**Kick-off: robotic lawn mower for boundary-wire gardens**

Our dealers need a robotic mower for owners of mid-sized gardens who want the lawn kept short without walking behind a machine. It works alone inside a buried boundary wire, leaves its fine clippings on the lawn and returns to our charging station.

**Volume and cost:** 20,000 a year. Parts and assembly at most €240, tooling apart.

**Work**
- One pass over 1,000 m² in a 12-hour day, charging included
- Cut at least 200 mm wide
- Cutting height adjustable by the owner without tools, at least from 30 to 50 mm
- Slopes up to 40%
- 25.2 V battery, 76 W mean draw, 1.65 h per charge

**Size:** within 700 × 480 × 320 mm and 10 kg. One person carries it by its body.

**Charging station (exists):** two sprung fingers on the mower's left, 226 and 235 mm above the ground. They meet anything 205 to 225 mm from its centre line and supply up to 3 A.

**Safety:** EN 50636-2-107. The blades stand within 2 s of a stop command or of being lifted. An obstacle on any side is noticed at a push of 25 N or less.

**Surroundings:** wet grass, rain to IPX1, a full season in the sun.

**Controls:** settings at the machine and by phone; a stop control that anyone finds at once.

**Who makes it:** we are a garden-machinery firm with an assembly hall, a press shop and moulding machines. Regular suppliers cover forgings, extrusions, castings, tube, turned and sheet-metal parts, rubber, springs, motors and electronics.

The designer's answer:

## What the lawn asks

A 5 Ah pack holds 25.2 × 5 = 126 Wh, or 1.65 h at 76 W. It recharges in at least 5 / 3 = 1.67 h, so a 12-hour day gives about 6 h of mowing. With a 220 mm cut, 1,000 m² then needs 0.76 km/h. I take 0.97 km/h.

The climb is sized at the limits. At 10 kg on 40%, each of two driven wheels of 100 mm radius needs 98 N × 0.37 × 0.1 m / 2 = 1.8 N m. Rolling drag of a tenth of the weight makes it 2.3 N m.

## Layout: what moves, what feels, what cuts

| Choice | Taken | Rejected, and why |
|---|---|---|
| Steering | Two driven rear wheels, two casters | Four driven wheels: two more 600 g gearmotors take 8.9 kg past 10 kg. Steered axle: an extra actuator, and no turn on the spot at the wire |
| Obstacles | A shell that floats on the chassis | Hinged front bumper: misses contact at the sides and tail |
| Cutter drive | Disc on the motor's shaft | Belt: more bearings, and a belt among wet clippings |
| Height | Hand knob and cam | Motorised spindle: a motor and driver for a rare adjustment; the cost aim speaks against it |

The cutter sits 155 mm ahead of the axle and the casters another 188 mm ahead. A caster's full sweep clears the cutter's shield by about 26 mm. The battery lies behind the axle, which puts an estimated 77% of the weight on the driven wheels.

That has a price. The weight holds the nose down with only 87 N × 75 mm = 6.5 N m on level ground. With the centre of gravity an estimated 25 mm above the axle, a 40% climb leaves 87 × (0.93 × 75 − 0.37 × 25) = 5.3 N m, while the two gearmotors can peak at 12 N m. Blocked wheels could then rear the nose with the blades turning. So the wheel drivers' current limit is set where a blocked wheel gives 2.4 N m, or 4.8 N m for both, and the software brings the speed up over a second. The 2.3 N m of the climb fits under that cap, but only just; blocked wheels on a climb have to be tested.

## Driving on wet grass

Each brushed 24 V gearmotor gives 2.5 N m rated and 6 N m peak, at 154°/s. Its 12 mm shaft runs in an outboard bearing, 36 mm from the wheel's middle. With the whole mower on one wheel, bending is 87 × 36 / 170 = 18 MPa.

A broached hub sits on two flats, and the M8 nut clamps it against the shaft's shoulder, metal on metal. The plastic wheel takes torque over an 18 mm hexagon.

Even with all the weight on the driven wheels, a 40% climb needs a grip of 0.40. Each wheel therefore has two rows of lugs. Grip on wet grass remains to be tested.

## A disc that cuts twice

Four blades sweep 220 mm. Two cut at the set height, and two mulch 13 mm above them, so that the clippings can stay; how fine they come out, wet grass included, is still to be tested. At 3,400 rpm a 6 g blade pulls with 0.006 × 0.087 × 356² = 66 N. Fixed blades wouldn't yield to a stone or a foot, and the motor's current limit can't take back the energy already in the disc. So each of the four swings about a steel sleeve 9.5 mm from its inner end: the spin holds it out to 220 mm, and a blow folds it back. The screw clamps the sleeve, whose flange lies on the disc, and leaves the blade 0.2 mm of play above and below.

The motor delivers 0.19 N m, or 68 W. At 3.3 A it draws 83 W, so about 15 W becomes heat. A sealed plastic cup would trap that, so the motor stands on a 130 mm aluminium plate in the disc's draught. I estimate a rise of 33 K, still to be tested.

The cup slides in a guide. Its side spout rides between the two halves of a barrel cam with 36 mm lead, so 300° of knob gives 30 mm. A deck of about 1.2 kg turns the cam back with at most 12 N × 36 / 2π = 69 N mm. The slope is 0.13, close to greased friction, so the drag of the knob's O-ring also counts. Whether the set height holds against the cutter's vibration needs a test.

## A shell that feels and carries

Four rubber posts let the shell shift 5 mm each way. I estimate 42 N at the stop, so the 2.5 mm that count as a bump take about 21 N. Three magnets over 3-axis Hall sensors tell a shift from a rise.

A steel leg runs through each post. After 6 mm of lift its washer takes the chassis along, so the mower can be carried by its shell.

The stop key opens two switches in series. An open loop clears a latch, which cuts the motor supply and shorts all three motors.

## Keeping water out

Tub and cover enclose the boards and the wheel gearmotors, with a rubber seal squeezed from 3.8 to 3 mm. Their 14 screws stand outside the seal. The nose ahead of the bulkhead is left open and drains through four 8 mm holes.

## Materials and processes

At 20,000 a year, moulds and dies pay.

| Pieces | Material | Process, and what it asks |
|---|---|---|
| Shell, trim, skirt, badge, stop key, charging rail, wheel rings, caps | ASA, for sun | Injection moulded; draft, even walls |
| Tub, cover, hatch, drive wheels, knob | ABS | Injection moulded; slides for the tub's side openings |
| Flanges, forks, guide, cup, disc | PA6-GF30, for stiffness | Injection moulded; draft on walls and ribs |
| Cam, hood, hinge blocks | Acetal, for sliding and pressed pins | Injection moulded |
| Shield; caster rollers | PP; PA6 | Injection moulded; equal roller halves welded in pairs |
| Lid | PC | Injection moulded, polished mould |
| Wheel hubs | Aluminium A380 | Die cast, then drilled and broached |
| Disc hub | Aluminium 6061-T6 | Turned, drilled and tapped |
| Motor plate | Aluminium 5052-H32 | Blanked flat |
| Blades | Stainless 420 | Stamped, hardened, ground |
| Caster stems, axles | Stainless 304 | Cold headed, groove rolled |
| Key springs | Stainless 304 | Coiled |
| Charging contacts | Phosphor bronze | Stamped, edges brushed, nickel plated |
| Main seal, posts; keypad | EPDM; silicone | Pressed in moulds |
| Gaskets, pads, display window | Silicone, foam, PC | Die cut |
| Boards | FR4 | Etched and populated |

Motors, battery pack, bearings, sleeves, shaft seals, O-rings, switches, plugs, magnets and screws are bought. Brushed motors, shared flanges and a hinge block used twice serve the cost aim.

## Leads that move

The cutter's two leads leave through the cup's spout and have slack for 30 mm of travel. The shell's four leads end in one sealed plug on the tail wall. Loops let the cover be held 200 mm above the tub. Every pin-out on the main board has its own kind of plug; only the two wheel motors, whose pins are alike, share a kind.

## Building and servicing

1. Fit gearmotors and casters to the tub, then guide, cam, cup and hood from above.
2. Feed the cutter's leads through the spout, solder them to the motor, and screw motor, plate and shield under the cup.
3. Fit main board and harness, then the cover with its boards, then the knob.
4. From below, fit disc, battery and hatch; then the wheels.
5. Lower the finished shell, screw in its four legs and plug in its lead.

The cutting blades unscrew from below. The mulching blades come out with the disc, which three screws hold. Six screws open the battery hatch.

## Check against the brief

The model doesn't yet have one change that is due before release: casters that sense their load.

| Target | Verdict |
|---|---|
| 1,000 m² a day | To be tested: on paper 0.22 m × 970 m/h × 6 h = 1,280 m², if run and charging times hold and before random overlap |
| Cut 200 mm; 30 to 50 mm high | Met: 220 mm; 25 to 55 mm by hand |
| 40% slope | To be tested: straight uphill needs 2.3 of the 2.4 N m that the torque cap allows, on an assumed drag; turns, grip, soft start and blocked wheels are open too |
| 700 × 480 × 320 mm, 10 kg | Met: about 633 × 431 × 273 mm, 8.9 kg |
| 25.2 V | Met: 7 cells in series × 3.6 V = 25.2 V |
| 76 W, 1.65 h | To be tested: no reserve, and at full load the cutter alone draws 83 W |
| Carried by its body | To be tested: four legs share about 65 N |
| Boundary wire and way home | To be tested: two coils sense the wire; their range and the steering by their signals have to be worked out |
| Charging station | To be tested: the strips slope 11°, so a finger stays on its 6.3 mm strip for only about 33 mm of travel. The mower must creep in and stop there |
| EN 50636-2-107, 2 s stop | To be tested with the swinging blades; 1.2 s estimated. The standard's other tests, among them access to the blades, are open too |
| Lifting | Missed for a level lift by the tub alone, which doesn't move the shell and goes unnoticed; other lifts to be tested. Before release the casters must sense the loss of their load and clear the latch; how far their stems drop, and how a sealed sensor in the open nose reads that, have to be worked out; false stops on rough ground and on climbs, which take weight off them, have to be tested, and so does a lift of the tail by the tub, which leaves the casters loaded and only the tilt sensor to notice |
| 25 N push | To be tested, about 21 N estimated. Down a 40% slope the weight of the 2.3 kg shell would add about 8 N and miss the target, so the controller counts the 2.5 mm from where the shell rests at that tilt, about 8 × 5 / 42 = 1 mm downhill. That keeps the push at an estimated 21 N, to be tested on the slope too |
| IPX1 | To be tested |
| Season in the sun | To be tested; the ABS drive wheels and the PC lid are the weak spots. If they fail, the wheels must change to ASA and the lid to a UV-stabilised grade |
| Settings and stop control | Settings met at the machine: keypad and display. By phone, over the radio, to be tested. The stop key is red, 98 mm wide and on top, but in a dark red lid: a trial with users must show that anyone finds it at once, or the lid's colour must change |
| €240 | Not costed; served by brushed motors, hand-set height and repeated parts. Parts and assembly have to be priced before release |

design.py (build123d, millimetres) builds the pieces and their assembly, and ends with product, the parts list, where each made piece names the folder of its shop programs. Its other words: bodies: what moves as one, the first standing still; joins: how the copies of a body hold; joints: a tree, each at 0 in the pose drawn; stops: copies that meet at the end of a range; followers: pushed along until they touch; rolls: how it runs on the floor; springs: their two ends; cables: drawn only; order: each copy with the way it comes from, and how far; show: about six seconds of the product at work; along: threaded on before the wire is fixed; yearly: how many are made in a year; spec: the ratings, loads, sizes and flows of such a product; drives: what moves each axis; tools: tool points with their payload. Part 1 of 3:

FILE: design.py
"""Boundary-wire robotic mower: sealed chassis, two driven wheels, two casters, a four-blade disc and a floating shell."""
import math
from functools import cache

from build123d import *


# The origin lies on the floor under the rear axle. The nose points to -y, the mower's left is +x.
# A line is a list of corners (x, y, z, c), each rounded over the length c. Half lines run from nose to tail on +x.
# A plan lists (x, y, c), a side profile (y, z, c), a crowned top (y, z on the centre line, z at CROWN_X).


def pairs(*spots):
    """Each spot and its mirror image."""
    return [(side * x, *rest) for x, *rest in spots for side in ((-1, 1) if x else (1,))]


def ring(radius, count, start=0, centre=(0, 0)):
    turns = [math.radians(start + 360 * k / count) for k in range(count)]
    return [(centre[0] + radius * math.cos(t), centre[1] + radius * math.sin(t)) for t in turns]


# ---- bosses for thread-forming screws: outside, pilot hole, clearance hole
BOSS_S, PILOT_S, CLEAR_S = 6.5, 2.3, 3.2  # 2.9 screw
BOSS_M, PILOT_M, CLEAR_M = 7.5, 2.8, 3.8  # 3.5 screw
BOSS_L, PILOT_L, CLEAR_L = 9, 3.3, 4.5  # 4.2 screw
PILOT_DEEP = 11.5
DRAFT = 0.8  # of ribs, deep bosses and bores
ROOT = 0.8  # the radius at the foot of ribs and bosses that carry load

# ---- shell
SHELL_WALL, SHELL_DROP = 3.5, 3.8  # the wall of sloping tops is measured upright
FLANK_X, FLANK_DRAFT, NOSE_DRAFT, HULL_Z = 211, 1.5, 6, 70
HULL = [(0, -408, 60), (127, -405, 4), (180, -370, 18), (FLANK_X, -255, 90), (FLANK_X, 100, 8), (195, 140, 12), (135, 208, 20), (0, 217, 80)]
HULL_LEAN = [NOSE_DRAFT, NOSE_DRAFT, 3] + [FLANK_DRAFT] * 5
LEDGE_Z, LEDGE_SLOPE = [112, 113, 119, 135, 140, 127, 127, 127], (24, 10)  # top of the bumpers at each corner of the hull; in, up
CHEEK = [[(88, -406, 75, 0), (126, -403, 76, 0), (163, -379, 79, 0), (177, -373, 90, 0), (150, -425, 80, 0)],
         [(88, -400, 130, 0), (125, -397, 130, 0), (162, -375, 130, 0), (176, -371, 130, 0), (150, -425, 130, 0)]]  # the step at each corner of the bumper
BAND_FOOT = [(0, -399, 108, 60), (124, -393, 108, 16), (177, -363, 108, 20), (214, -254, 108, 50), (240, -150, 108, 0), (240, 74, 108, 0), (130, 201, 108, 16), (0, 211, 108, 60)]
BAND_TOP = [(0, -370, 170, 55), (108, -365, 170, 16), (150, -340, 170, 20), (199, -241, 170, 50), (236, -150, 170, 0), (238, -18, 270, 0), (112, 124, 270, 16), (0, 160, 270, 60)]
CROWN_X = 150
BONNET = [(-420, 112, 112), (-386, 137, 131), (-345, 162, 148), (-299, 184, 163), (-262, 201, 176), (-226, 218, 189), (-184, 232, 203), (-138, 244, 218), (-72, 256, 235), (10, 267, 252), (70, 263, 246), (130, 243, 224), (225, 184, 168)]
FENDER = [  # side profiles of the hump over each wheel, from the inside out
    [(135, -235, 168, 0), (135, -150, 226, 10), (135, 18, 263, 45), (135, 150, 225, 0)],
    [(176, -235, 152, 0), (176, -129, 221, 10), (176, 22, 256, 45), (176, 150, 214, 0)],
    [(178, -235, 151, 0), (178, -125, 219, 10), (178, 23, 255, 45), (178, 150, 213, 0)],
    [(207, -235, 134, 0), (197, -107, 218, 10), (194, 30, 249, 40), (194, 150, 208, 0)],
    [(220, -235, 116, 0), (220, -107, 194, 10), (220, 34, 227, 40), (220, 150, 188, 0)]]
SCOOP = [(x, y, 171 - 0.27 * (x - 171) + 0.05 * (y + 256), 0) for x, y in ((178, -280), (234, -280), (234, -80), (160, -80), (158, -196))]  # the dip in front of each hump
SCOOP_RISE = (-18, 0, 50)
WING = [(-106, 200, 0), (-90, 235, 4), (22, 257, 4), (40, 236, 0)]  # the left hump is squared out for the charging rail
HEM = [(-440, 66, 0), (-173, 85, 6), (-134, 102, 0), (-88, 194, 8), (-35, 211, 40), (17, 214, 6), (62, 172, 30), (89, 118, 0), (260, 122, 0)]  # lower edge and wheel arch
CONSOLE_FOOT = [(0, -295, 184, 16), (42, -290, 184, 4), (96, -198, 213, 8), (115, -70, 247, 60), (112, 50, 261, 45), (88, 146, 230, 12), (0, 150, 234, 40)]
CONSOLE_RIM = [(0, -257, 196, 16), (42, -255, 197, 4), (74, -186, 240, 5), (87, -70, 258.5, 60), (90, 45, 267, 45), (74, 122, 247, 12), (0, 126, 248, 40)]
RIM_TOP = [(-300, 169, 169, 0), (-186, 241, 238, 5), (-70, 259.5, 256, 60), (45, 269.5, 263, 45), (170, 235, 227, 0)]
TRAY = [(0, -256.8, 16), (43, -254.8, 3), (63, -184, 5), (74, -70, 60), (76, 45, 40), (65, 111, 10), (22, 113, 4), (22, 155, 0), (0, 155, 0)]  # the well under the lid, open at the tail for a finger and for rain
HINGE_FLOOR, KNOB_FLOOR, KEY_FLOOR, PANEL_FLOOR = 190, 211, 245, 239
TRAY_FLOOR = [(-270, HINGE_FLOOR, 0), (-228, HINGE_FLOOR, 0), (-215, KNOB_FLOOR, 0), (-120, KNOB_FLOOR, 0), (-118, PANEL_FLOOR, 0), (170, PANEL_FLOOR, 0)]
KEY_STAND = (110, 54, -83)  # wide, long, y
SHELL_RIBS, RIB_DEEP = [(-300, -200, 200), (-20, 84, 142), (-20, -142, -84), (65, 84, 142), (65, -142, -84), (-200, -215, 215), (-125, 70, 215), (-125, -215, -70), (160, -215, 215)], 27  # y, from x, to x
SHELL_CORNER = 1.5  # the radius of the inside corners that pass these spots
ROOM_CORNERS = pairs((0, -400, 112), (0, 210, 125), (188, -264, 157), (176, -171, 190), (110, -70, 242), (78, -70, 254), (0, 164, 221), (0, -213, 207), (0, -115, 235), (0, -59, 241))  # bumpers, humps, console
TRAY_CORNERS = pairs((0, -256, HINGE_FLOOR), (0, -228, HINGE_FLOOR), (66, -154, KNOB_FLOOR), (0, -120, KNOB_FLOOR), (74, -64, PANEL_FLOOR), (0, -56, PANEL_FLOOR))
LEDGE_CORNERS = pairs((82, -390, 120), (0, 200, 133))  # where the bumpers' tops run into the band
PANEL_WINDOW = (108, 108, 25)  # wide, long, y
FLOAT, SHELL_LIFT = 5, 6  # the shell shifts so far at a bump, and rises so far before the chassis follows
POST_LENGTH, POST_FOOT, POST_NECK, POST_WALL, POST_WELL, POST_RING = 36, 26, 13.4, 2.5, 15, 6
POST_GROOVE, POST_LEAD_IN = 2.1, (0.5, 1)  # the groove that pinches each foot: so wide; its lead-in: wide, deep
LEG_D, LEG_LENGTH, LEG_INSERT, LEG_WASHER = 8, 50, (6, 8), (5.3, 25, 1.5)  # a steel leg runs from the shell through each post and the chassis
LEG_HOLE = LEG_D + 2 * FLOAT + 0.4
MAGNET_D, MAGNET_H, MAGNET_Z, SENSOR_Y = 10, 5, 162, -245
SHELL_MAGNETS, TAIL_MAGNET, TAIL_MAGNET_Z = pairs((85, SENSOR_Y)), (22, 86), PANEL_FLOOR - SHELL_WALL

# ---- trim, badge and skirt
TRIM_TOP = [(-420, 111, 86), (-386, 136, 110), (-342, 161, 134), (-290, 185, 154), (-255, 200, 171), (-220, 214, 186), (-180, 227, 203), (-135, 239, 219), (-72, 253, 236), (10, 266, 252), (70, 262, 245), (130, 241, 222), (225, 181, 165)]
TRIM_WALL, TRIM_GAP, TRIM_NOSE = 3.1, 0.4, -390.6
TRIM_EDGE = [(0, -412, 122, 0), (14, -412, 122, 0), (37, -369, 145, 3), (81, -342, 153, 5), (112, -272, 176, 60), (143, -175, 207, 38), (145, -70, 238, 55), (140, 50, 254, 55), (124, 110, 236, 6), (0, 118, 246, 0)]
TRIM_FLARE = (14, 10)  # the bevel round the trim: out, up
INLAY = [(84, -205, 0), (96, -234, 0), (131, -185, 0), (139, -130, 0), (152, -100, 0), (152, 125, 0), (84, 125, 0)]  # the raised field on each arm
INLAY_RISE = 1.2
TRIM_SCREWS = pairs((108, -222, 184), (128, -90, 223), (126, 35, 241))  # x, y, foot of the boss
BADGE_Y, BADGE_Z, BADGE_SLOPE, BADGE_HIGH, BADGE_WALL, BADGE_FOOT = -322, 168.5, 25, 5, 1.8, 151
BADGE = [(0, -27, 6), (34, 10, 6), (0, 15, 12)]  # in the plane of its seat
SKIRT_WALL, SKIRT_FLANGE, SKIRT_CORNER = 3.3, 7, 1.5
TOWER_BORE, TOWER_WALL = 8.2, 2.4  # the well takes a screw's head and the driver
LIP = [(0, -419.5, 0), (135, -419.5, 4), (189, -376, 14), (217, -275, 70), (215, -190, 12), (205, -100, 0), (0, -100, 0)]
LIP_LOW, LIP_TOP, LIP_SLOPE = 45, 51, (20, 16)  # in, up
SKIRT_END = [(-146, LIP_LOW, 0), (-124, 55, 0), (-135, 102, 0), (-153, 300, 0)]
NOTCH = [(100, LIP_LOW - 1), (98, LIP_TOP), (73, 55)]  # x, z: where the lip rides onto the dock
SKIRT_TOWERS = pairs((0, -376.5, 122), (146, -350, 130), (192, -190, 155))  # x, y, top

# ---- charging rail, on the left hump
RAIL_Y, RAIL_Z, RAIL_SLOPE, RAIL_ENDS, RAIL_HIGH, RAIL_NOSE = -35, 236, 11, (-65, 53), 6.5, 50  # its sloping nose juts out ahead of the hump
RAIL_WALL, RAIL_LEDGE, RAIL_TRACK, RAIL_RAMP = 1.8, 3, 72, 35  # the screws stand on a ledge at each end, below the track that the dock wipes
RAIL_EDGES, CONTACT_ROWS, CONTACT_SCREWS = (-15, 8), (-1.5, -10.5), (-46.5, 46.5)
CONTACT_WIDE, CONTACT_THICK, CONTACT_BEND, CONTACT_EDGE, CONTACT_TAB = 6.3, 0.8, 1.6, 0.25, 9  # its rear end is a tab DIN 46244, 6.3 x 0.8, inside the shell
TAB_X, RECEPTACLE = RAIL_ENDS[1] + 0.3 + CONTACT_THICK / 2, (3.4, 8, 19)

# ---- lid and stop key
LID_TOP = [(-300, 181, 179, 0), (-183, 246, 243, 5), (-70, 264, 261, 60), (45, 274.5, 269, 45), (170, 242, 234, 0)]
LID_WALL, LID_OPEN = 3, 80
HINGE_Y, HINGE_Z, HINGE_X, HINGE_PIN, HINGE_GRIP = -245, 202, 31, 3, 15
HINGE_SCREWS, HINGE_WEB = pairs((20, -236.5)), 4.5  # the block's web stands this far behind the pins
EAR_X, EAR_THICK, EAR_SLOT = HINGE_X + 2.1, 2.8, (-251, -214, 5.4)  # slot: from y, to y, wide
EAR_SIDE = [(-7, 30, 0), (-6.5, -2, 4), (6, -34, 1), (11.6, -34, 0), (14.7, -10, 0), (29.5, 10.5, 0), (29.8, 30, 0)]  # about the pins: each ear's tail stops under the shell
LID_RIB = [(EAR_X, -265, EAR_THICK, 0), (EAR_X, -215, EAR_THICK, 2), (64, -124, 2, 4), (66.5, -8, 1.8, 0.8)]  # each ear runs on as a rib: x, y, thickness at the ear's tail, c
LID_RIB_FOOT = [(-213, 212.5), (-183, 227), (-124, 240.5), (-70, 249), (0, 264)]
CATCH_AT, CATCH_Z, CATCH_D, CATCH_H = (0, 102), 248, 6, 3  # two magnets hold the lid shut with 7 N
KEY = [(0, -104, 20), (38, -103, 1), (46, -93, 1), (49, -55, 3), (0, -53, 20)]
KEY_Y, KEY_WALL, KEY_SEAT = -78, 2, 265
KEY_HINGE_Y, KEY_HINGE_Z = -35, PANEL_FLOOR + HINGE_Z - HINGE_FLOOR  # the key swings on a second hinge block
KEY_ARM = [(-20, 0), (-12, -4.5), (4, -4.5, 2.5), (4.6, 0), (4, 4.5, 2.5), (-20, 10)]  # about the pins
KEY_SWING = math.degrees(math.asin((KEY_HINGE_Z - KEY_FLOOR) / (KEY_HINGE_Y - KEY[0][1])))  # until its front edge lands
KEY_TOP = [(-120, 263, 0), (-40, 276, 0)]
KEY_POSTS, KEY_POST_D, KEY_POST_HOLE = pairs((28, KEY_Y)), 7, 9.8
STOP_SWITCH, STOP_SWITCHES, SWITCH_CLAMP = (5.3, 13.3, 7), pairs((6.6, -77)), (0, -72.5)
PLUNGER_Y, PLUNGER_D, PLUNGER_HIGH = -81, 2.4, 4.5  # the contacts open after 1 of this travel
SWITCH_TOP = KEY_FLOOR + STOP_SWITCH[2]
KEY_SPRING = dict(wire=1, outer=16, active_coils=4, free_length=28)
PLINTH = [(0, -118, 20), (47, -117, 2), (60, -105, 2), (62, -43, 3), (0, -41, 20)]
PLINTH_RISE = 1.5

# ---- drive wheels; a wheel's z runs outward from its outer face
AXLE_Z, WHEEL_X = 100, 197.5
WHEEL_R, RIM_R, RIM_IN, WHEEL_WIDTH, WHEEL_WEB, WHEEL_WALL = 100, 90, 86.2, 50, 17, 3.5
LUGS, LUG_TURN, LUG_STAGGER = 15, 2, 2.4  # the two rows are staggered where they meet
LUG_NOTCH = (95, 7)  # between the rows: from this radius, so wide
RING_R, RING_BORE, RING_DISH, RING_WALL, RING_LIP = 85.8, 69.8, 9, 2.2, 13
RING_SCREWS = ring(78, 5, 18)  # from the wheel's inner side
CAP_R, CAP_WALL, CAP_RECESSES, CAP_TURN, CAP_BEAD = 69.5, 2.8, 5, 35, 0.6
CAP_BEAD_ARC, CAP_PUSH = 9, ring(50, 1, 18)  # a hole in the wheel drains the cap and lets a pin push it off
CAP_RECESS = [(28, -7), (36, -15), (76, -28), (76, 28), (36, 15), (28, 7)]
CAP_SLOT = (3, 10, 31)  # at the inner end of each recess: wide, long, radius
HUB_AF, HUB_LENGTH, HUB_FLANGE, HUB_DRAFT = 18, 22.5, 3, 1.2

# ---- gearmotors, 42 planetary; their z runs outward from the gearbox's face
GEAR_X, GEAR_D, GEAR_LENGTH, MOTOR_D, MOTOR_LENGTH, GEAR_PILOT = 132, 42, 52, 38, 67, 25
SHAFT_D, SHAFT_SEAT, SHAFT_FLATS, SHAFT_STEP, SHAFT_END = 12, 10, 8, 26, 61
SHAFT_THREAD = SHAFT_STEP + HUB_LENGTH - 1  # the seat ends inside the hub, so that the nut clamps the hub on the shoulder
GEAR_SCREWS, FLANGE_SCREWS, FLANGE_THICK = ring(17.5, 4), ring(32.5, 4, 45), 4

# ---- casters; a caster's origin lies on the floor under its stem
ROLLER_R, ROLLER_WIDTH, ROLLER_WALL = 40, 38, 3
CASTERS, CASTER_TURNS, TRAIL = pairs((75, -343)), (50, 0), 16
AXLE_D, STEM_D, FORK_TOP, FORK_WALL, FORK_GAP = 6, 8, 87, 3.5, 39
FORK_LEG = [(-14, FORK_TOP - FORK_WALL), (-13.9, FORK_TOP), (TRAIL + 6, FORK_TOP), (TRAIL + 9, ROLLER_R - 10, 7), (TRAIL - 7, ROLLER_R - 10, 7), (-13, FORK_TOP - 10)]
CASTER_BEARINGS = (95, 114)  # 608

# ---- chassis
TUB_WALL, TUB_DRAFT, TUB_RIM, TUB_FLOOR, TUB_SUMP, TUB_STEP = 3.5, 1, 140, 97, 56, -34
TUB_CORNER = TUB_WALL / 2  # the radius inside; outside it is one wall more
TUB_X, TAIL_X, TUB_NOSE, BULKHEAD, TUB_TAIL = 120, 101, -364, -275, 128
TUB_REAR = [(TUB_X, 36, 6), (TAIL_X, 52, 6), (TAIL_X, TUB_TAIL, 10), (0, TUB_TAIL, 0)]
PAN = [(0, TUB_NOSE, 0), (96, TUB_NOSE, 10), (TUB_X, -325, 10), *TUB_REAR]
SEALED = [(0, BULKHEAD, 0), (TUB_X, BULKHEAD, 4), *TUB_REAR]
NOSE_RIM = [(TUB_NOSE - 5, 122, 0), (BULKHEAD - 16, 130, 0), (BULKHEAD - 15, TUB_RIM, 0), (TUB_TAIL + 20, TUB_RIM, 0)]
EAR = 8.5  # from the wall to a cover screw
COVER_SCREWS = pairs((45, BULKHEAD - EAR, 0, 1), (TUB_X + EAR, -255, 1, 0), (TUB_X + EAR, -160, 1, 0), (TUB_X + EAR, -55, 1, 0), (TAIL_X + EAR, 63, 1, 0), (TAIL_X + EAR, 114, 1, 0), (45, TUB_TAIL + EAR, 0, -1))
FLOOR_TOP = TUB_FLOOR + TUB_WALL
DRAINS, DRAIN_D = pairs((20, BULKHEAD - 14), (100, BULKHEAD - 14)), 8  # of the open nose, between the casters' ribs and outside them
SEAL_HIGH, SEAL_SEAT, SEAL_BACK, SEAL_LIP, SEAL_CORNER, SEAL_GROOVE = 3.8, 3, 1.5, 1, 0.8, 0.7  # the groove is so much wider than the wall on each side
COVER_WALL, COVER_EDGE, COVER_DECK, COVER_DOME, COVER_TOP = 3.5, 146, 156, 188.7, 230
COVER_CORNER = COVER_WALL / 2
TOWER = [(0, -106, 0), (60, -106, 10), (60, 96, 10), (0, 96, 0)]
FRONT_POSTS, REAR_POSTS, POST_EAR = pairs((30, -328, FLOOR_TOP)), pairs((120, 88, COVER_EDGE)), POST_FOOT + 5
POSTS, LEG_TOP = FRONT_POSTS + REAR_POSTS, LEG_LENGTH - SHELL_LIFT - TUB_WALL  # above the post's foot
VENT_AT, TAIL_Z = (-90, -55), 95
SOCKET_X, SOCKET_D, SOCKET_ELBOW, MAIN_SWITCH_X, MAIN_SWITCH_D, MAIN_SWITCH_DEEP = 17, 12, (21, 22), -17, 20, 13  # both in the tail wall, where a hand reaches them under the shell
BATTERY, BATTERY_Y, BAY, PAD_THICK, PAD_SEAT = (140, 72, 42), 64, (168, 75), 5, 3.5  # 14 cells 18650, 7S2P
BAY_HOLE, BAY_HOLE_SIZE = (70, 34.5), (14, 12)  # the battery lead's plug passes through
HATCH, HATCH_THICK, GASKET_THICK, GASKET_SEAT = (184, 112), 3.5, 3, 2  # the gasket is closed-cell EPDM foam
HATCH_Z = TUB_SUMP - GASKET_SEAT
BAY_ROOF = HATCH_Z + BATTERY[2] + 2 * PAD_SEAT
PAD, GASKET_OUTSIDE, GASKET_INSIDE = (120, 24), (BAY[0] + 13, BAY[1] + 13, 8), (BAY[0] + 1, BAY[1] + 1, 4)
HATCH_SCREWS = [(x, BATTERY_Y + y) for x in (-66, 0, 66) for y in (-49, 49)]

# ---- cutter deck at 40 of 25 to 55 cutting height; its origin lies on the floor under the cutter
CUTTER_Y, CUT_Z, LIFT = -155, 40, 15
BLADE, BLADE_AT, BLADE_TAIL, BLADE_HOLE, BLADE_BEVEL = (47, 20, 1), 72, 9.5, 7.2, 20  # tail: from the hole, about which the blade swings, to its inner end
BLADE_PLAY, SLEEVE = 0.2, (5.3, 7, 12, 0.8)  # above and below a blade; the sleeve's bore, neck, flange and the flange's thickness
SLEEVE_SEAT = BLADE_PLAY + SLEEVE[3]  # from a blade to the disc's boss
DISC_R, DISC_Z, DISC_THICK, DISC_TOP, MULCH_Z = 85, 44, 3, 56, 53
DISC_SCREWS = ring(17, 3, 30)
GATE_SPOTS, GATE_POCKET = ring(14, 3, 90), (6, 1)  # the disc is gated at the first; pockets in the hub take the vestige however it is fitted: across, deep
CUT_HUB_D, CUT_HUB_FLANGE, CUT_HUB_NECK, CUT_HUB_SPIGOT, CUT_HUB_HIGH, CUT_HUB_LOW, SET_SCREW_Z = 45, 6, 20, 14, 14.5, 5, 10
CUT_SHAFT_D, CUT_SHAFT_FLAT, CUT_MOTOR_D, CUT_MOTOR_LENGTH, CUT_PILOT = 8, 3.5, 52, 80, 22
CUT_MOTOR_SCREWS, PLATE_SCREWS, SHIELD_SCREWS = ring(16, 4, 45), ring(32.5, 4, 45), ring(58, 4)
CUP_R, CUP_Z, CUP_FLOOR, CUP_TOP, SPOUT_Z, SPOUT_D = 38, 76, 3, 158, 130, 10
PLATE_D, PLATE_THICK, PLATE_GASKET, PLATE_GASKET_SEAT = 130, 2, 1, 0.8  # the plate lies in the disc's draught: 15 W of loss warm the motor by 33 K
PLATE_Z = CUP_Z - PLATE_GASKET_SEAT - PLATE_THICK
SHIELD_R, SHIELD_WALL, SHIELD_DRAFT, SHIELD_OPENING, SHIELD_RIM = 120, 2.8, 1.5, 52, CUT_Z - 4
GUIDE_Z, GUIDE_FLANGE, GUIDE_TOP, GUIDE_R, GUIDE_CORNER = 104, 3, 155, 42, 1.5
GUIDE_SCREWS = ring(53, 4, 45)
COVER_RIBS = [(-113, 113, -218), (-51, -113, CUTTER_Y), (51, 113, CUTTER_Y), (-61, -113, -90), (61, 113, -90)]  # from x, to x, y
CAM_LEAD, CAM_R, CAM_DOG, HOOD_TOP = 36, 46.3, 160, 185
KNOB_TURN = 360 * LIFT / CAM_LEAD
KNOB_D, KNOB_LOW, KNOB_TOP, KNOB_SHAFT, KNOB_STUB = 50, 213, 234, 16, (204, 217)
GLAND_D, GLAND_LOW, GLAND_TOP, LEAD_IN = 19.3, HOOD_TOP + 2, HOOD_TOP + 5, 18  # for an O-ring 15.5 x 2; a collar on the knob's shaft keeps it out of the lead-in

# ---- boards and panel
BOARD_THICK = 1.6
MAIN_SIZE, MAIN_AT, MAIN_HOLES = (170, 80), (0, 78, 118), [(x, y) for x in (-79, 0, 79) for y in (-34, 20)]
PANEL_SIZE, PANEL_AT, PANEL_HOLES = (108, 188), (0, -4, 215.4), pairs((48, -86), (48, 35), (0, 35), (48, 88), (0, 88))
SENSOR_SIZE, SENSOR_AT, SENSOR_HOLES = (200, 30), (0, SENSOR_Y, 143), [(-70, 0), (18, 0), (70, 0)]
PANEL_FACE = PANEL_AT[2] + BOARD_THICK
BUTTONS, BUTTON_Y, BUTTON_D, SWITCH_HIGH, KEYPAD_SQUEEZE = [(x, y) for x in (-33, -11, 11, 33) for y in (-10, 10)], 58, 12, 5, 1.2
SOCKET_SIZE = {"VH2": (7.9, 8.5, 16.5), "VH3": (11.8, 8.5, 16.5), "VH4": (15.8, 8.5, 16.5), "NV2": (10, 8.5, 17.5),  # JST headers with their plugs, by series and ways
               "XH2": (7.4, 5.8, 10), "XH6": (17.4, 5.8, 10), "XH7": (19.9, 5.8, 10), "XH8": (22.4, 5.8, 10)}
POWER_PITCH, POWER_HOLE = {"VH": 3.96, "NV": 5}, 1.7
MAIN_SOCKETS = {"J1": ("VH3", 62, -27), "J2": ("VH4", 40, -27), "J3": ("XH6", 20, -31), "J4": ("XH6", -20, -31), "J5": ("VH2", -42, -27), "J6": ("XH7", 35.25, 8), "J7": ("XH8", -59.5, -31),
                "J8": ("XH2", 14, 10), "J9": ("NV2", 72, -13)}  # only the two wheel motors, whose pins are alike, share a kind of plug
PANEL_SOCKET, SENSOR_SOCKET = (35.25, -32), (-37.5, 8)
DISPLAY, DISPLAY_Y, WINDOW = (66, 40, 8), 3, (70, 44, 1)


# ================================================================ shaping helpers
def tan(degrees):
    return math.tan(math.radians(degrees))


def edges_of(line):
    """The edges of the closed line, with its corners rounded."""
    points = [Vector(p[:3]) for p in line]
    corners = []
    for before, at, after, row in zip(points[-1:] + points, points, points[1:] + points[:1], line):
        corners.append((at + (before - at).normalized() * row[3], at, at + (after - at).normalized() * row[3]))
    edges = []
    for (start, at, end), following in zip(corners, corners[1:] + corners[:1]):
        if start != end:
            edges.append(Edge.make_bezier(start, at, end))
        edges.append(Edge.make_line(end, following[0]))
    return edges


def wire(line):
    return Wire(edges_of(line))


def both(half):
    """A half line and its mirror image. An end on the centre line that isn't rounded is left out."""
    return [p for p in half if p[0] or p[3]] + [(-x, y, z, c) for x, y, z, c in half[::-1] if x]


def level(plan, z):
    """A half plan as a whole line at height z."""
    return both([(x, y, z, c) for x, y, c in plan])


def oblong(wide, long, y, z, c):
    return level([(0, y - long / 2, 0), (wide / 2, y - long / 2, c), (wide / 2, y + long / 2, c), (0, y + long / 2, 0)], z)


def inset(line, by, up=0):
    """The line moved inward in plan, by one distance or by one for each corner, and raised."""
    by = by if isinstance(by, list) else [by] * len(line)
    flat = [Vector(p[0], p[1]) for p in line]
    inward = [Vector(a.Y - b.Y, b.X - a.X).normalized() for a, b in zip(flat, flat[1:] + flat[:1])]
    moves = [(inward[k - 1] + inward[k]) * (by[k] / (1 + inward[k - 1].dot(inward[k]))) for k in range(len(line))]
    return [(x + move.X, y + move.Y, z + up, c) for (x, y, z, c), move in zip(line, moves)]


def within(line, wall):
    """The inside of a wall along the line: its corners are tighter."""
    return [(x, y, z, c and max(c - wall, 1)) for x, y, z, c in inset(line, wall)]


def drafted(line, z, draft):
    """The line carried to the level z; it narrows upward by the draft."""
    return [(x, y, z, c) for x, y, _, c in inset(line, [(z - p[2]) * tan(draft) for p in line])]


def moved(line, x=0, y=0, z=0):
    return [(p[0] + x, p[1] + y, p[2] + z, p[3]) for p in line]


def skin(*lines):
    """The solid that is ruled from line to line."""
    faces = [Face(wire(lines[0])), Face(wire(lines[-1]))]
    for low, high in zip(lines, lines[1:]):
        for a, b in zip(edges_of(low), edges_of(high)):
            corners = [a @ 0, a @ 1, b @ 1, b @ 0]
            twist = (corners[1] - corners[0]).cross(corners[3] - corners[0]).normalized().dot(corners[2] - corners[0])
            flat = a.geom_type == GeomType.LINE and abs(twist) < 1e-8
            faces.append(Face(Wire.make_polygon(corners)) if flat else Face.make_surface_from_curves(a, b))
    return Solid(Shell(faces))


def prism(line, low, high, draft=0):
    if not draft:
        return Solid.extrude(Face(wire(drafted(line, low, 0))), (0, 0, high - low))
    return skin(drafted(line, low, draft), drafted(line, high, draft))


def under(profile, drop=0, x0=-270, x1=270, floor=0):
    """All that lies under a side profile, from x0 to x1."""
    line = [(x0, y, z - drop, c) for y, z, c in profile] + [(x0, profile[-1][0], floor, 0), (x0, profile[0][0], floor, 0)]
    return Solid.extrude(Face(wire(line)), (x1 - x0, 0, 0))


def crowned(rows, drop=0, reach=245, floor=5):
    """All that lies under a crowned top, lowered by drop. Rows with a rounding are corners, the others lie on a spline."""
    sections = []
    for x in (-reach, 0, reach):
        top = [(x, r[0], r[1] + (r[2] - r[1]) * (x / CROWN_X) ** 2 - drop) for r in rows]
        feet = [(x, rows[-1][0], floor), (x, rows[0][0], floor)]
        if len(rows[0]) > 3:
            sections.append(wire([(*p, r[3]) for p, r in zip(top, rows)] + [(*p, 0) for p in feet]))
        else:
            ends = [top[-1], *feet, top[0]]
            sections.append(Wire([Edge.make_spline(top, parameters=[r[0] for r in rows]), *(Edge.make_line(a, b) for a, b in zip(ends, ends[1:]))]))
    return Solid.make_loft(sections)


def with_mirror(solid):
    return [solid, solid.mirror(Plane.YZ)]


def outline(points, plane=Plane.XZ):
    """A sketch of corners (u, v) or (u, v, c) on the plane."""
    return Face(wire([(*plane.from_local_coords(p[:2]), p[2] if len(p) > 2 else 0) for p in points]))


def peg(spot, start, end, d, draft=0, plane=Plane.XY):
    """A round from height start, where it is d across, to end; it grows on its way by the draft."""
    foot = Plane(plane.from_local_coords((spot[0], spot[1], start)), plane.x_dir, plane.z_dir * math.copysign(1, end - start))
    length = abs(end - start)
    return Solid.make_cone(d / 2, d / 2 + length * tan(draft), length, foot) if draft else Solid.make_cylinder(d / 2, length, foot)


def pegs(spots, start, end, d, draft=0, plane=Plane.XY):
    return [peg(spot, start, end, d, draft, plane) for spot in spots]


def pilot(spot, mouth, end, d, plane=Plane.XY):
    """The cored hole for a thread-forming screw; it has its size a third of the way down the thread."""
    return peg(spot, mouth, end, d + 0.12, -1, plane)


def pilots(spots, mouth, end, d, plane=Plane.XY):
    return [pilot(spot, mouth, end, d, plane) for spot in spots]


def crush_ribs(spot, d, mouth, end):
    """Eight ribs in a bearing's seat, which the bearing flattens on its way in."""
    return pegs(ring(d / 2 + 0.4, 8, 22.5, spot), mouth, end, 1, DRAFT)


def rib(a, b, root, tip, thick, draft=DRAFT):
    """A rib in plan from a to b, from the height of its root to that of its tip, where it has that thickness."""
    along = (Vector(b[:2]) - Vector(a[:2])).normalized()
    across = Vector(-along.Y, along.X)

    def at(z):
        grow = abs(z - tip) * tan(draft)
        ends = (Vector(a[0], a[1], z) - along * grow, Vector(b[0], b[1], z) + along * grow)
        return [(*(ends[k] + across * side * (thick / 2 + grow)), 0) for k, side in ((0, -1), (1, -1), (1, 1), (0, 1))]
    return skin(at(root), at(tip))


def corners(solid, hollow=True, least=30):
    """The edges at which two faces turn by so many degrees or more: the inside corners, or the outside ones."""
    sides, found = {}, []
    for face in solid.faces():
        for edge in face.edges():
            sides.setdefault(edge, []).append(face)
    for edge, faces in sides.items():
        if len(faces) == 2:
            one, other = (face.normal_at(edge @ 0.5) for face in faces)
            if one.get_angle(other) >= least and (one.cross(edge % 0.5).dot(other) > 0) == hollow:
                found.append(edge)
    return found


def blended(solid, radius, where=lambda middle: True, hollow=True, least=30):
    """The solid with those corners filleted whose middle lies where asked."""
    return solid.fillet(radius, [edge for edge in corners(solid, hollow, least) if where(edge @ 0.5)])


def blended_at(solid, radius, spots, hollow=True):
    """The solid with a fillet all along the corner that is nearest to each spot."""
    found = corners(solid, hollow)
    return solid.fillet(radius, [min(found, key=lambda edge: (edge @ 0.5 - spot).length) for spot in spots])


def seat(origin, normal=(0, 0, 1), x=None):
    """The place of a piece whose z points along the normal."""
    return Plane(origin, x_dir=x, z_dir=normal).location if x else Plane(origin, z_dir=normal).location


ORIGIN, DOWN, TOP = (0, 0), (0, 0, -1), (Align.CENTER, Align.CENTER, Align.MIN)
BADGE_SEAT = Plane((0, BADGE_Y, BADGE_Z), (1, 0, 0), (0, -tan(BADGE_SLOPE), 1))
RAIL_NORMAL = Vector(1, 0, tan(FLANK_DRAFT)).normalized()
RAIL_SEAT = Plane((FLANK_X - (RAIL_Z - HULL_Z) * tan(FLANK_DRAFT), RAIL_Y, RAIL_Z), (-tan(RAIL_SLOPE) * tan(FLANK_DRAFT), 1, tan(RAIL_SLOPE)), RAIL_NORMAL)
RAIL_HOLES = [(x, y) for y in CONTACT_ROWS for x in CONTACT_SCREWS]
GEAR_SEATS = [Plane((side * GEAR_X, 0, AXLE_Z), (0, 0, 1), (side, 0, 0)) for side in (-1, 1)]
TAIL_SEAT = Plane((0, TUB_TAIL - (TUB_RIM - TAIL_Z) * tan(TUB_DRAFT), TAIL_Z), (1, 0, 0), (0, 1, -tan(TUB_DRAFT)))
KEY_BLOCK = Location((0, KEY_HINGE_Y + HINGE_Y, KEY_HINGE_Z - HINGE_Z), (0, 0, 180))
KEY_HINGE_SCREWS = [(x, KEY_HINGE_Y + HINGE_Y - y) for x, y in HINGE_SCREWS]


# ================================================================ the skin: each body with wall = 0 for the outside, and again for the room inside it
@cache
def hull(wall=0):
    line, lean = level(HULL, HULL_Z), HULL_LEAN + HULL_LEAN[-2:0:-1]
    return skin(*([(x, y, z, c) for x, y, _, c in inset(line, [wall + (z - HULL_Z) * tan(a) for a in lean])] for z in (20 - wall, 290)))


def ledge(drop=0):
    """The bumpers at nose and tail, up to their sloping tops."""
    line = both([(x, y, z - drop, c) for (x, y, c), z in zip(HULL, LEDGE_Z)])
    edge, crest = inset(line, -LEDGE_SLOPE[0] / 4, -LEDGE_SLOPE[1] / 4), inset(line, *LEDGE_SLOPE)
    return skin(drafted(edge, 10, 0), edge, crest, drafted(inset(crest, 8), 114 - drop, 0))


@cache
def band(wall=0):
    """The steep band above the front ledge, and the sloping tail."""
    foot, top = (inset(both(line), wall * 1.1) for line in (BAND_FOOT, BAND_TOP))
    return skin(foot, top, drafted(top, 300, 1))


def fender(drop=0):
    return skin(*(moved(row, z=-drop) + [(row[-1][0], row[-1][1], 100, 0), (row[0][0], row[0][1], 100, 0)] for row in FENDER))


def badge_dish(drop=0):
    floor = inset(level(BADGE, 0), -2)
    return (BADGE_SEAT * skin(floor, inset(floor, -14, 6))).moved(Location((0, 0, -drop)))


def trim_recess(wall=0):
    drop = wall * SHELL_DROP / SHELL_WALL
    edge = inset(both(TRIM_EDGE), -wall * 0.8, -drop * 0.6)
    flare = inset(edge, -TRIM_FLARE[0], TRIM_FLARE[1])
    floor = (band(TRIM_WALL + TRIM_GAP + wall) & crowned(TRIM_TOP, TRIM_WALL + TRIM_GAP + drop)) - badge_dish(TRIM_WALL + TRIM_GAP + drop)
    return skin(drafted(edge, 112, -1), edge, flare, drafted(flare, 310, -1)) - floor


def console(wall=0):
    """The wedge that carries the lid."""
    foot, rim = (inset(both(line), wall * 0.7, -wall * 0.8) for line in (CONSOLE_FOOT, CONSOLE_RIM))
    peak = [(*(r + (r - f) * 0.12 for f, r in zip(a[:3], b[:3])), b[3]) for a, b in zip(foot, rim)]
    return skin(drafted(foot, 150 - wall, 2), foot, peak, drafted(peak, 305, 2)) & crowned(RIM_TOP, wall * SHELL_DROP / SHELL_WALL)


def tray(wall=0):
    floor = [(y + wall * (0.6, 0.6, 0.6, 1, 1, 0)[k], z, c) for k, (y, z, c) in enumerate(TRAY_FLOOR)]
    stand = prism(within(oblong(*KEY_STAND, KEY_FLOOR, 6), wall), KNOB_FLOOR, KEY_FLOOR - wall, 2)
    return prism(inset(level(TRAY, HINGE_Z), -wall), 180, 300, -1.5) - under(floor, wall) - stand


@cache
def shell_body(wall=0):
    drop = wall * SHELL_DROP / SHELL_WALL
    dip = moved(SCOOP, x=-wall * 0.9, z=-drop)
    wing = [(y + wall * (0.8 if k < 2 else -0.6), z, c) for k, (y, z, c) in enumerate(WING)]
    top = crowned(BONNET, drop) - with_mirror(skin(dip, moved(dip, *SCOOP_RISE))) + with_mirror(fender(drop))
    top = (top & band(wall)) + under(wing, drop, 160, 230, 150) - trim_recess(wall)
    return (top + [console(wall), ledge(drop)] - tray(wall)) & hull(wall)


# ================================================================ shell and what it carries
def magnet_seat(spot, mouth, deep, d):
    """With room for the glue."""
    return peg(spot, mouth + deep, mouth, d + 0.1, 1)


def shell_wells(wall=0):
    """Wells under the trim: for its bosses and the badge's, and over the rubber posts, where the wall runs on down as a funnel."""
    wells = [peg(p, p[2] - wall, p[2] + 40, BOSS_M + 2 + 2 * wall, 1) for p in TRIM_SCREWS + [(0, BADGE_Y, BADGE_FOOT)]]
    if wall:
        return wells + [peg(p, p[2] + POST_LENGTH - wall, 270, POST_WELL + 2 * wall, DRAFT) for p in POSTS]
    return wells + [peg(p, p[2] + POST_LENGTH + SHELL_WALL, 270, POST_WELL, DRAFT) - peg(p, p[2] + LEG_TOP + LEG_INSERT[1] + 1, p[2] + POST_LENGTH, LEG_D + 3, 1) for p in POSTS]


def leg_seat(p):
    """From below: the funnel that finds the post, the leg's socket and the hole for its insert."""
    neck, leg, insert = POST_NECK / 2 + 0.2, LEG_D / 2 + 0.1, LEG_INSERT[0] / 2
    low, top = POST_LENGTH - SHELL_WALL, LEG_TOP + LEG_INSERT[1] + 1
    section = [(0, low), (neck + SHELL_WALL, low), (neck, POST_LENGTH), (leg + 0.5, POST_LENGTH), (leg + 0.05, POST_LENGTH + 0.5), (leg, LEG_TOP), (insert, LEG_TOP), (insert - 0.08, top), (0, top)]
    return Solid.revolve(outline(section), 360, Axis.Z).moved(Location(p))


def switch_seat():
    """A fence round the stop switches, a rib between them and the boss for their clamp."""
    (wide, long, _), (x, y), top = STOP_SWITCH, STOP_SWITCHES[1], KEY_FLOOR + 3
    room = oblong(2 * x + wide + 0.3, long + 0.3, y, KEY_FLOOR, 0.3)
    fence = prism(inset(room, -1.8), KEY_FLOOR - 1, top, 1) - prism(room, KEY_FLOOR - 2, top + 1, -1)
    gap = x - wide / 2 - 0.2
    return [fence, rib((-gap, PLUNGER_Y), (gap, PLUNGER_Y), KEY_FLOOR - 1, top, 1.6), peg(SWITCH_CLAMP, SWITCH_TOP, KEY_FLOOR - 1, BOSS_M, DRAFT)]


def rail_holes(deep):
    """For the contacts' screws, and a slot for their tabs."""
    slot = oblong(CONTACT_THICK + 1.6, CONTACT_ROWS[0] - CONTACT_ROWS[1] + CONTACT_WIDE + 1.3, sum(CONTACT_ROWS) / 2, 0, 0.5)
    return pegs(RAIL_HOLES, 1, -deep, 3.4, plane=RAIL_SEAT) + [RAIL_SEAT * prism(moved(slot, TAB_X), -deep, 1, -3)]


def ear_side(turn=0):
    """A lid's ear as a face on the centre plane, with the lid opened so far."""
    return outline([(HINGE_Y + y, HINGE_Z + z, c) for y, z, c in EAR_SIDE], Plane.YZ).rotate(Axis((0, HINGE_Y, HINGE_Z), (1, 0, 0)), turn)


def ear_slot():
    """It also drains the lid's well. The open lid's tail lies on the face under its end."""
    start, end, wide = EAR_SLOT
    way = outline([(start, HINGE_FLOOR - 5), (end, HINGE_FLOOR - 5), (end, KNOB_FLOOR + 1), (start, KNOB_FLOOR + 1)], Plane.YZ)
    landing = ear_side(LID_OPEN) & outline([(end - 2, HINGE_Z), (end + 10, HINGE_Z), (end + 10, KNOB_FLOOR), (end - 2, KNOB_FLOOR)], Plane.YZ)
    return Solid.extrude((way + landing).face(), (wide, 0, 0)).moved(Location((EAR_X - wide / 2, 0, 0)))


def shell_room():
    """The inside of the shell, less its bosses and ribs."""
    tubes = [peg(p, p[2], p[2] + 30, BOSS_M, 1) - pilot(p, p[2], p[2] + 30, PILOT_M) for p in SKIRT_TOWERS]
    tubes += [peg(p, MAGNET_Z, 210, MAGNET_D + 3.6, DRAFT) - [magnet_seat(p, MAGNET_Z, MAGNET_H, MAGNET_D), peg(p, MAGNET_Z, 210, MAGNET_D - 1, -DRAFT)] for p in SHELL_MAGNETS]
    ribs = [rib((x0, y), (x1, y), 280, 120 + (y > -150) * 45, 1.4, 0.5) - crowned(BONNET, RIB_DEEP) for y, x0, x1 in SHELL_RIBS]
    room = blended_at(shell_body(SHELL_WALL).solid(), SHELL_CORNER, ROOM_CORNERS, hollow=False)
    return room - (tubes + shell_wells(SHELL_WALL)) - ribs


def make_shell():
    wide, long, y = PANEL_WINDOW
    cheek = skin(moved(drafted(CHEEK[0], 0, 0), z=76), CHEEK[1])
    with BuildPart() as shell:
        add(blended_at(shell_body().solid(), SHELL_CORNER, TRAY_CORNERS + LEDGE_CORNERS))
        add([shell_room(), under(HEM), *shell_wells(), *with_mirror(cheek)], mode=Mode.SUBTRACT)
        add(pegs(KEY_POSTS, KEY_FLOOR + 3, KEY_FLOOR - 1, KEY_SPRING["outer"] - 2.8, 1) + switch_seat())  # spigots of the key's springs
        add([peg(CATCH_AT, CATCH_Z, PANEL_FLOOR - 1, CATCH_D + 4, 1), peg(TAIL_MAGNET, TAIL_MAGNET_Z + MAGNET_H + 2.5, PANEL_FLOOR - 1, MAGNET_D + 3.6, 1)])  # seats of two magnets
        holes = [peg(p, p[2] + 1, p[2] - SHELL_WALL - 1, CLEAR_M) for p in TRIM_SCREWS + [(0, BADGE_Y, BADGE_FOOT)] + [(*p, HINGE_FLOOR) for p in HINGE_SCREWS] + [(*p, PANEL_FLOOR) for p in KEY_HINGE_SCREWS]]
        holes += [leg_seat(p) for p in POSTS] + [magnet_seat(TAIL_MAGNET, TAIL_MAGNET_Z, MAGNET_H, MAGNET_D)]
        holes += pegs(KEY_POSTS, KEY_FLOOR - 4, KEY_FLOOR + 3, KEY_POST_HOLE, DRAFT) + pegs(STOP_SWITCHES, KEY_FLOOR - 4, KEY_FLOOR + 1, 3.5) + [pilot(SWITCH_CLAMP, SWITCH_TOP, KEY_FLOOR - 4, PILOT_M)]
        holes += [magnet_seat(CATCH_AT, CATCH_Z, -CATCH_H, CATCH_D), peg(CATCH_AT, CATCH_Z - CATCH_H, PANEL_FLOOR - 0.5, CATCH_D / 2)]
        holes += [peg((0, CUTTER_Y), KNOB_FLOOR - 4, KNOB_FLOOR + 1, KNOB_D + 2 * FLOAT + 2), prism(oblong(wide, long, y, 0, 8), PANEL_FLOOR - 4, PANEL_FLOOR + 1)]
        holes += [prism([(0, CUTTER_Y - 33, 0, 0), (-4, CUTTER_Y - 41, 0, 0), (4, CUTTER_Y - 41, 0, 0)], KNOB_FLOOR - 0.6, KNOB_FLOOR + 1)]  # the height scale's pointer
        add(holes + with_mirror(ear_slot()) + rail_holes(SHELL_WALL + 0.5), mode=Mode.SUBTRACT)
    return shell.part


def trim_body(drop=0):
    """All under the trim's face, with the fields on its arms and the badge's seat."""
    field = crowned(TRIM_TOP, drop - INLAY_RISE) & skin(*(inset([(x, y, z, c) for x, y, c in INLAY], by) for z, by in ((150, drop / 2 - 3), (280, drop / 2 + 3))))
    return (band(drop * 0.9 + 0.2) & crowned(TRIM_TOP, drop)) + with_mirror(field) - badge_dish(drop)


def make_trim():
    with BuildPart() as trim:
        add(trim_body())
        add(prism(inset(both(TRIM_EDGE), TRIM_GAP), 100, 290, 1), mode=Mode.INTERSECT)
        bosses = [peg(p, p[2], p[2] + 25, BOSS_M, 1) - pilot(p, p[2], p[2] + 25, PILOT_M) for p in TRIM_SCREWS]
        add(trim_body(TRIM_WALL) - bosses, mode=Mode.SUBTRACT)
        add([prism(inset(both(CONSOLE_FOOT), -0.9), 90, 300, -1), ledge(-TRIM_GAP), peg((0, BADGE_Y), BADGE_FOOT, 190, BOSS_M + 1, 1)], mode=Mode.SUBTRACT)
        add(under([(TRIM_NOSE - 50, 300, 0), (TRIM_NOSE + 3, 300, 0), (TRIM_NOSE, 115, 0), (0, 115, 0)]), mode=Mode.SUBTRACT)  # a land at the end of the stem
    return trim.part


def make_badge():
    foot = level(BADGE, 0)
    small = [(x * 0.4, y * 0.4, BADGE_HIGH + 0.5, 0) for x, y, _, _ in foot]
    with BuildPart() as badge:
        add(BADGE_SEAT * skin(foot, inset(foot, 4, BADGE_HIGH)))
        add(BADGE_SEAT * skin(inset(foot, BADGE_WALL - 0.3, -1), inset(foot, BADGE_WALL + 2.8, BADGE_HIGH - 2.4)), mode=Mode.SUBTRACT)
        add(BADGE_SEAT * skin([(x / 2, y / 2, BADGE_HIGH - 1, 0) for x, y, _, _ in small], small), mode=Mode.SUBTRACT)
        add(peg((0, BADGE_Y), BADGE_FOOT, 190, BOSS_M, 1).split(BADGE_SEAT.offset(BADGE_HIGH - 2), Keep.BOTTOM))
        add(pilot((0, BADGE_Y), BADGE_FOOT, BADGE_Z + 1.5, PILOT_M), mode=Mode.SUBTRACT)
    return badge.part


def skirt_tower(p, inside=0):
    """A screw's tower, or with inside = 1 its well."""
    return peg(p, p[2] - inside * SKIRT_WALL, 60, TOWER_BORE + 2 * (1 - inside) * TOWER_WALL, 1)

def skirt_below(lift=0):
    """All that lies under and behind the skirt."""
    notch = outline([(x, z + lift) for x, z in NOTCH + [(-x, z) for x, z in NOTCH[::-1]]], Plane.XZ.offset(370))
    edge = [(-450, LIP_LOW + lift, 0), *((y - lift, z + lift, c) for y, z, c in SKIRT_END), (260, SKIRT_END[-1][1] + lift, 0)]
    return under(edge) + Solid.extrude(notch, (0, -80, 0))


def make_skirt():
    lip = level(LIP, LIP_TOP)
    ways = [Vector(p[0] * 0.25, p[1] * 0.1 if abs(p[0]) < 190 else 0).normalized() for p in SKIRT_TOWERS]
    tabs = [rib(tuple(Vector(p[:2]) - way * 8.5), tuple(Vector(p[:2]) + way * 45), 60, 110, 36, 1) for p, way in zip(SKIRT_TOWERS, ways)]
    inside = hull(SHELL_WALL + 2.2) - [tab - under(HEM, SKIRT_WALL - SKIRT_FLANGE) for tab in tabs]
    inside += [hull(SKIRT_WALL) & under(HEM, SKIRT_WALL + 0.2), skin(drafted(inset(lip, SKIRT_WALL, -1), 30, 2), inset(lip, SKIRT_WALL, -1), inset(lip, LIP_SLOPE[0] + SKIRT_WALL, LIP_SLOPE[1] - 1))]
    with BuildPart() as skirt:
        add(hull() & under(HEM, 0.2))
        add([hull(SHELL_WALL + 0.2) & under(HEM, -SKIRT_FLANGE), skin(drafted(lip, 40, 2), lip, inset(lip, *LIP_SLOPE))])
        add([inside, skirt_below()], mode=Mode.SUBTRACT)
        add([skirt_tower(p) - under(HEM, 1 - SKIRT_FLANGE) for p in SKIRT_TOWERS])
        hidden = [hull(SHELL_WALL + 1), under(HEM, 1)]  # all but the rebate, which takes the shell's square hem
        fillet([edge for edge in corners(skirt.part, least=70) if any(room.is_inside(edge @ 0.5) for room in hidden)], SKIRT_CORNER)
        fillet([edge for edge in corners(skirt.part) if (edge @ 0.5).Z < LIP_TOP - 0.5], SKIRT_CORNER)  # behind the lip
        add([skirt_tower(p, 1) for p in SKIRT_TOWERS] + pegs(SKIRT_TOWERS, 100, 160, CLEAR_M), mode=Mode.SUBTRACT)
    return skirt.part


def lid_body(wall=0):
    rim = both(CONSOLE_RIM)
    foot = inset([(x, y, z + 2 * (y < HINGE_Y), c) for x, y, z, c in rim], [wall + (2.2 if y < HINGE_Y else 3.8) for _, y, _, _ in rim], -2)
    shoulder = inset(foot, 0.15, 4.5 - wall * 0.4)
    top = inset(shoulder, [4 if y < HINGE_Y else 11 for _, y, _, _ in rim], 12)
    body = skin(drafted(foot, 160, 1), foot, shoulder, top, drafted(top, 305, 1)) & crowned(LID_TOP, wall)
    return body + (prism(inset(level(PLINTH, 260), wall), 200, 290, 3) & crowned(LID_TOP, wall - PLINTH_RISE))


def lid_ear():
    """An ear with its rib."""
    tail, top = HINGE_Z - 35, 280
    plan = [(x + side * thick / 2, y, tail, c) for side in (1, -1) for x, y, thick, c in LID_RIB[::side]]
    edge = [(HINGE_Y + y, HINGE_Z + z, c) for y, z, c in EAR_SIDE[:-1]] + LID_RIB_FOOT
    return prism(plan, tail, top + 1, -0.5) & Solid.extrude(outline(edge + [(edge[-1][0], top), (edge[0][0], top)], Plane.YZ), (100, 0, 0))


def make_lid():
    lugs = with_mirror(lid_ear()) + [peg(CATCH_AT, CATCH_Z, 275, CATCH_D + 4, 1) - [magnet_seat(CATCH_AT, CATCH_Z, CATCH_H, CATCH_D), peg(CATCH_AT, CATCH_Z, 275, CATCH_D - 1.5)]]
    with BuildPart() as lid:
        add(lid_body())
        add(lid_body(LID_WALL) + crowned(RIM_TOP, -0.4) - lugs, mode=Mode.SUBTRACT)
        fillet([edge for edge in corners(lid.part, least=60) if LID_RIB[1][1] < (edge @ 0.5).Y < LID_RIB[2][1]], 0.4 * LID_WALL)  # all along the roots of ears and ribs
        add(prism(inset(level(KEY, 0), -1.5, 0), 240, 290).fuse(prism(moved(level(KEY, 0), y=5), 240, 290)), mode=Mode.SUBTRACT)
        add(peg((HINGE_Y, HINGE_Z), -EAR_X - 4, EAR_X + 4, HINGE_PIN + 0.3, plane=Plane.YZ), mode=Mode.SUBTRACT)
    return lid.part


def hinge_bore():
    """A pin's seat, and the cored hole behind its shoulder."""
    axis, shoulder = (HINGE_Y, HINGE_Z), HINGE_X - HINGE_GRIP
    return peg(axis, shoulder, HINGE_X, HINGE_PIN, plane=Plane.YZ) + peg(axis, shoulder, 0, HINGE_PIN - 0.8, -1, Plane.YZ)


def make_hinge_block():
    with BuildPart() as block:
        add(peg((HINGE_Y, HINGE_Z), -HINGE_X, HINGE_X, 7, plane=Plane.YZ))
        add([rib((0.3 - HINGE_X, HINGE_Y + y), (HINGE_X - 0.3, HINGE_Y + y), HINGE_Z, foot, 2.4) for y, foot in ((HINGE_WEB, HINGE_FLOOR), (HINGE_WEB - 1.5, HINGE_Z - 4))])
        add([rib((x, HINGE_Y + HINGE_WEB), (x, HINGE_Y + 13), HINGE_Z, HINGE_FLOOR, 2.4) for x, in pairs((HINGE_X - 2,))])
        add(pegs(HINGE_SCREWS, HINGE_FLOOR, HINGE_Z, BOSS_M, 1))
        add(pilots(HINGE_SCREWS, HINGE_FLOOR, HINGE_Z, PILOT_M) + with_mirror(hinge_bore()), mode=Mode.SUBTRACT)
    return block.part


def key_body(wall=0):
    line = inset(level(KEY, 0), wall)
    shoulder = [(x, y, KEY_TOP[0][1] + (y - KEY_TOP[0][0]) * (KEY_TOP[1][1] - KEY_TOP[0][1]) / (KEY_TOP[1][0] - KEY_TOP[0][0]) - 5 - wall * 0.4, c) for x, y, _, c in line]
    top = inset(shoulder, 7 - wall, 7)
    return skin(drafted(shoulder, KEY_HINGE_Z - wall, 1), shoulder, top, drafted(top, 290, 1)) & under(KEY_TOP, wall)


def make_stop_key():
    foot = KEY_FLOOR - SHELL_WALL
    inner = [peg(p, foot, 280, KEY_POST_D, DRAFT) - pilot(p, foot, 280, PILOT_M) for p in KEY_POSTS]
    inner += [peg(p, KEY_SEAT, 280, KEY_SPRING["outer"] + 1, 1) - peg(p, KEY_SEAT, 280, KEY_SPRING["outer"] - 3, -1) for p in KEY_POSTS]
    inner += [rib((STOP_SWITCHES[0][0] - 4, PLUNGER_Y), (STOP_SWITCHES[1][0] + 4, PLUNGER_Y), 280, SWITCH_TOP + PLUNGER_HIGH, 1.5, 0.5)]
    blank = [rib((EAR_X, KEY_HINGE_Y - 25), (EAR_X, KEY_HINGE_Y + 10), KEY_HINGE_Z, KEY_HINGE_Z + way * 12, EAR_THICK) for way in (-1, 1)]
    arm = Solid.extrude(outline([(KEY_HINGE_Y + y, KEY_HINGE_Z + z, *c) for y, z, *c in KEY_ARM], Plane.YZ), (HINGE_X + 10, 0, 0)) & (blank[0] + blank[1])
    with BuildPart() as key:
        add(key_body())
        add(key_body(KEY_WALL), mode=Mode.SUBTRACT)
        fillet(corners(key.part), KEY_WALL / 2)
        add([part & under(KEY_TOP, KEY_WALL / 2) for part in inner])  # posts that end its rise, spring seats and the rib that presses the switches
        fillet(corners(key.part, least=60), 0.4 * KEY_WALL)
        add(with_mirror(arm))
        add(peg((KEY_HINGE_Y, KEY_HINGE_Z), -EAR_X - 4, EAR_X + 4, HINGE_PIN + 0.3, plane=Plane.YZ), mode=Mode.SUBTRACT)
    return key.part


def make_key_spring():
    with BuildPart() as spring:
        Cylinder(KEY_SPRING["outer"] / 2, KEY_SEAT - KEY_FLOOR, align=TOP)
        Hole(KEY_SPRING["outer"] / 2 - KEY_SPRING["wire"])
    return spring.part


def make_shell_post():
    """A rubber bell, 60 Shore A: its foot is pressed into a groove on the chassis, the shell rests on its neck, and the leg slides in it."""
    outside = [(POST_FOOT / 2, 0), (POST_FOOT / 2, 14, 3), (POST_NECK / 2, POST_LENGTH - 6, 2), (POST_NECK / 2, POST_LENGTH)]
    with BuildPart() as post:
        revolve(outline(outside + [(r - POST_WALL, *rest) for r, *rest in outside[::-1]]), Axis.Z)
    return post.part


RAIL_FOOT = RAIL_TRACK / 2 + (RAIL_HIGH - RAIL_LEDGE) / tan(RAIL_RAMP)  # where a ramp meets its ledge


def make_charging_rail():
    def body(wall):
        (low, high), (front, rear), track, ledge = RAIL_EDGES, RAIL_ENDS, RAIL_HIGH - wall, RAIL_LEDGE - wall
        top, foot = (x - wall * tan(RAIL_RAMP / 2) for x in (RAIL_TRACK / 2, RAIL_FOOT))
        tip = front + wall / math.sin(math.radians(RAIL_NOSE))
        side = [(tip, 0), (rear - wall, 0), (rear - wall - 0.2, ledge, 1.5 - wall / 2), (foot, ledge), (top, track, 1), (-top, track, 1), (-foot, ledge), (tip + ledge / tan(RAIL_NOSE), ledge, 1)]
        return Solid.extrude(outline(side, Plane.XZ.offset(-high - 1)), (0, low - high - 2, 0)) & prism(oblong(2 * RAIL_TRACK, high - low - 2 * wall, (low + high) / 2, 0, 0), 0, RAIL_HIGH + 1, 2)
    with BuildPart() as rail:
        add(body(0))
        add(body(RAIL_WALL), mode=Mode.SUBTRACT)
        add(pegs(RAIL_HOLES, 0, RAIL_LEDGE - 1, 6, 1) + [rib((x, RAIL_EDGES[0] + 1), (x, RAIL_EDGES[1] - 1), RAIL_HIGH - 1, 0, 1.2) for x in (-RAIL_TRACK / 4, RAIL_TRACK / 4)])
        fillet([edge for edge in corners(rail.part, least=60) if abs((edge @ 0.5).X) < RAIL_TRACK / 2], RAIL_WALL / 2)
        add(pegs(RAIL_HOLES, 0, RAIL_HIGH, 3.2), mode=Mode.SUBTRACT)
    return rail.part


def contact_line():
    """The middle of the strip from its front end to the tip of its tab, as (x, z) on the rail's seat."""
    half = CONTACT_THICK / 2
    top, foot = (x + half * tan(RAIL_RAMP / 2) for x in (RAIL_TRACK / 2, RAIL_FOOT))
    track, ledge = RAIL_HIGH + half, RAIL_LEDGE + half
    nose = RAIL_ENDS[0] + RAIL_LEDGE / tan(RAIL_NOSE) - half * tan(RAIL_NOSE / 2)
    return [(nose - (ledge - 0.5) / tan(RAIL_NOSE), 0.5), (nose, ledge), (-foot, ledge), (-top, track), (top, track), (foot, ledge), (TAB_X, ledge), (TAB_X, -SHELL_WALL - CONTACT_TAB)]


def make_charging_contact():
    with BuildPart() as contact:
        with BuildSketch(Plane.XZ):
            with BuildLine():
                FilletPolyline(*contact_line(), radius=CONTACT_BEND + CONTACT_THICK / 2)
            trace(line_width=CONTACT_THICK)
        extrude(amount=CONTACT_WIDE / 2, both=True)
        fillet(corners(contact.part, hollow=False), CONTACT_EDGE)  # the cut edges lie open to the hand
        add(pegs([(x, 0) for x in CONTACT_SCREWS], 0, RAIL_HIGH, 3.2), mode=Mode.SUBTRACT)
    return contact.part


# ================================================================ wheels and casters
def lug_notches(way):
    """The gap between the two rows of lugs, as it is cut from the row on that side of the middle."""
    (radius, wide), middle = LUG_NOTCH, -WHEEL_WIDTH / 2
    notch = rib((radius, 0), (WHEEL_R + 3, 0), middle, middle + way * wide / 2, 3.7, 3)
    return [notch.rotate(Axis.Z, LUG_TURN + LUG_STAGGER * (way < 0) + k * 360 / LUGS) for k in range(LUGS)]
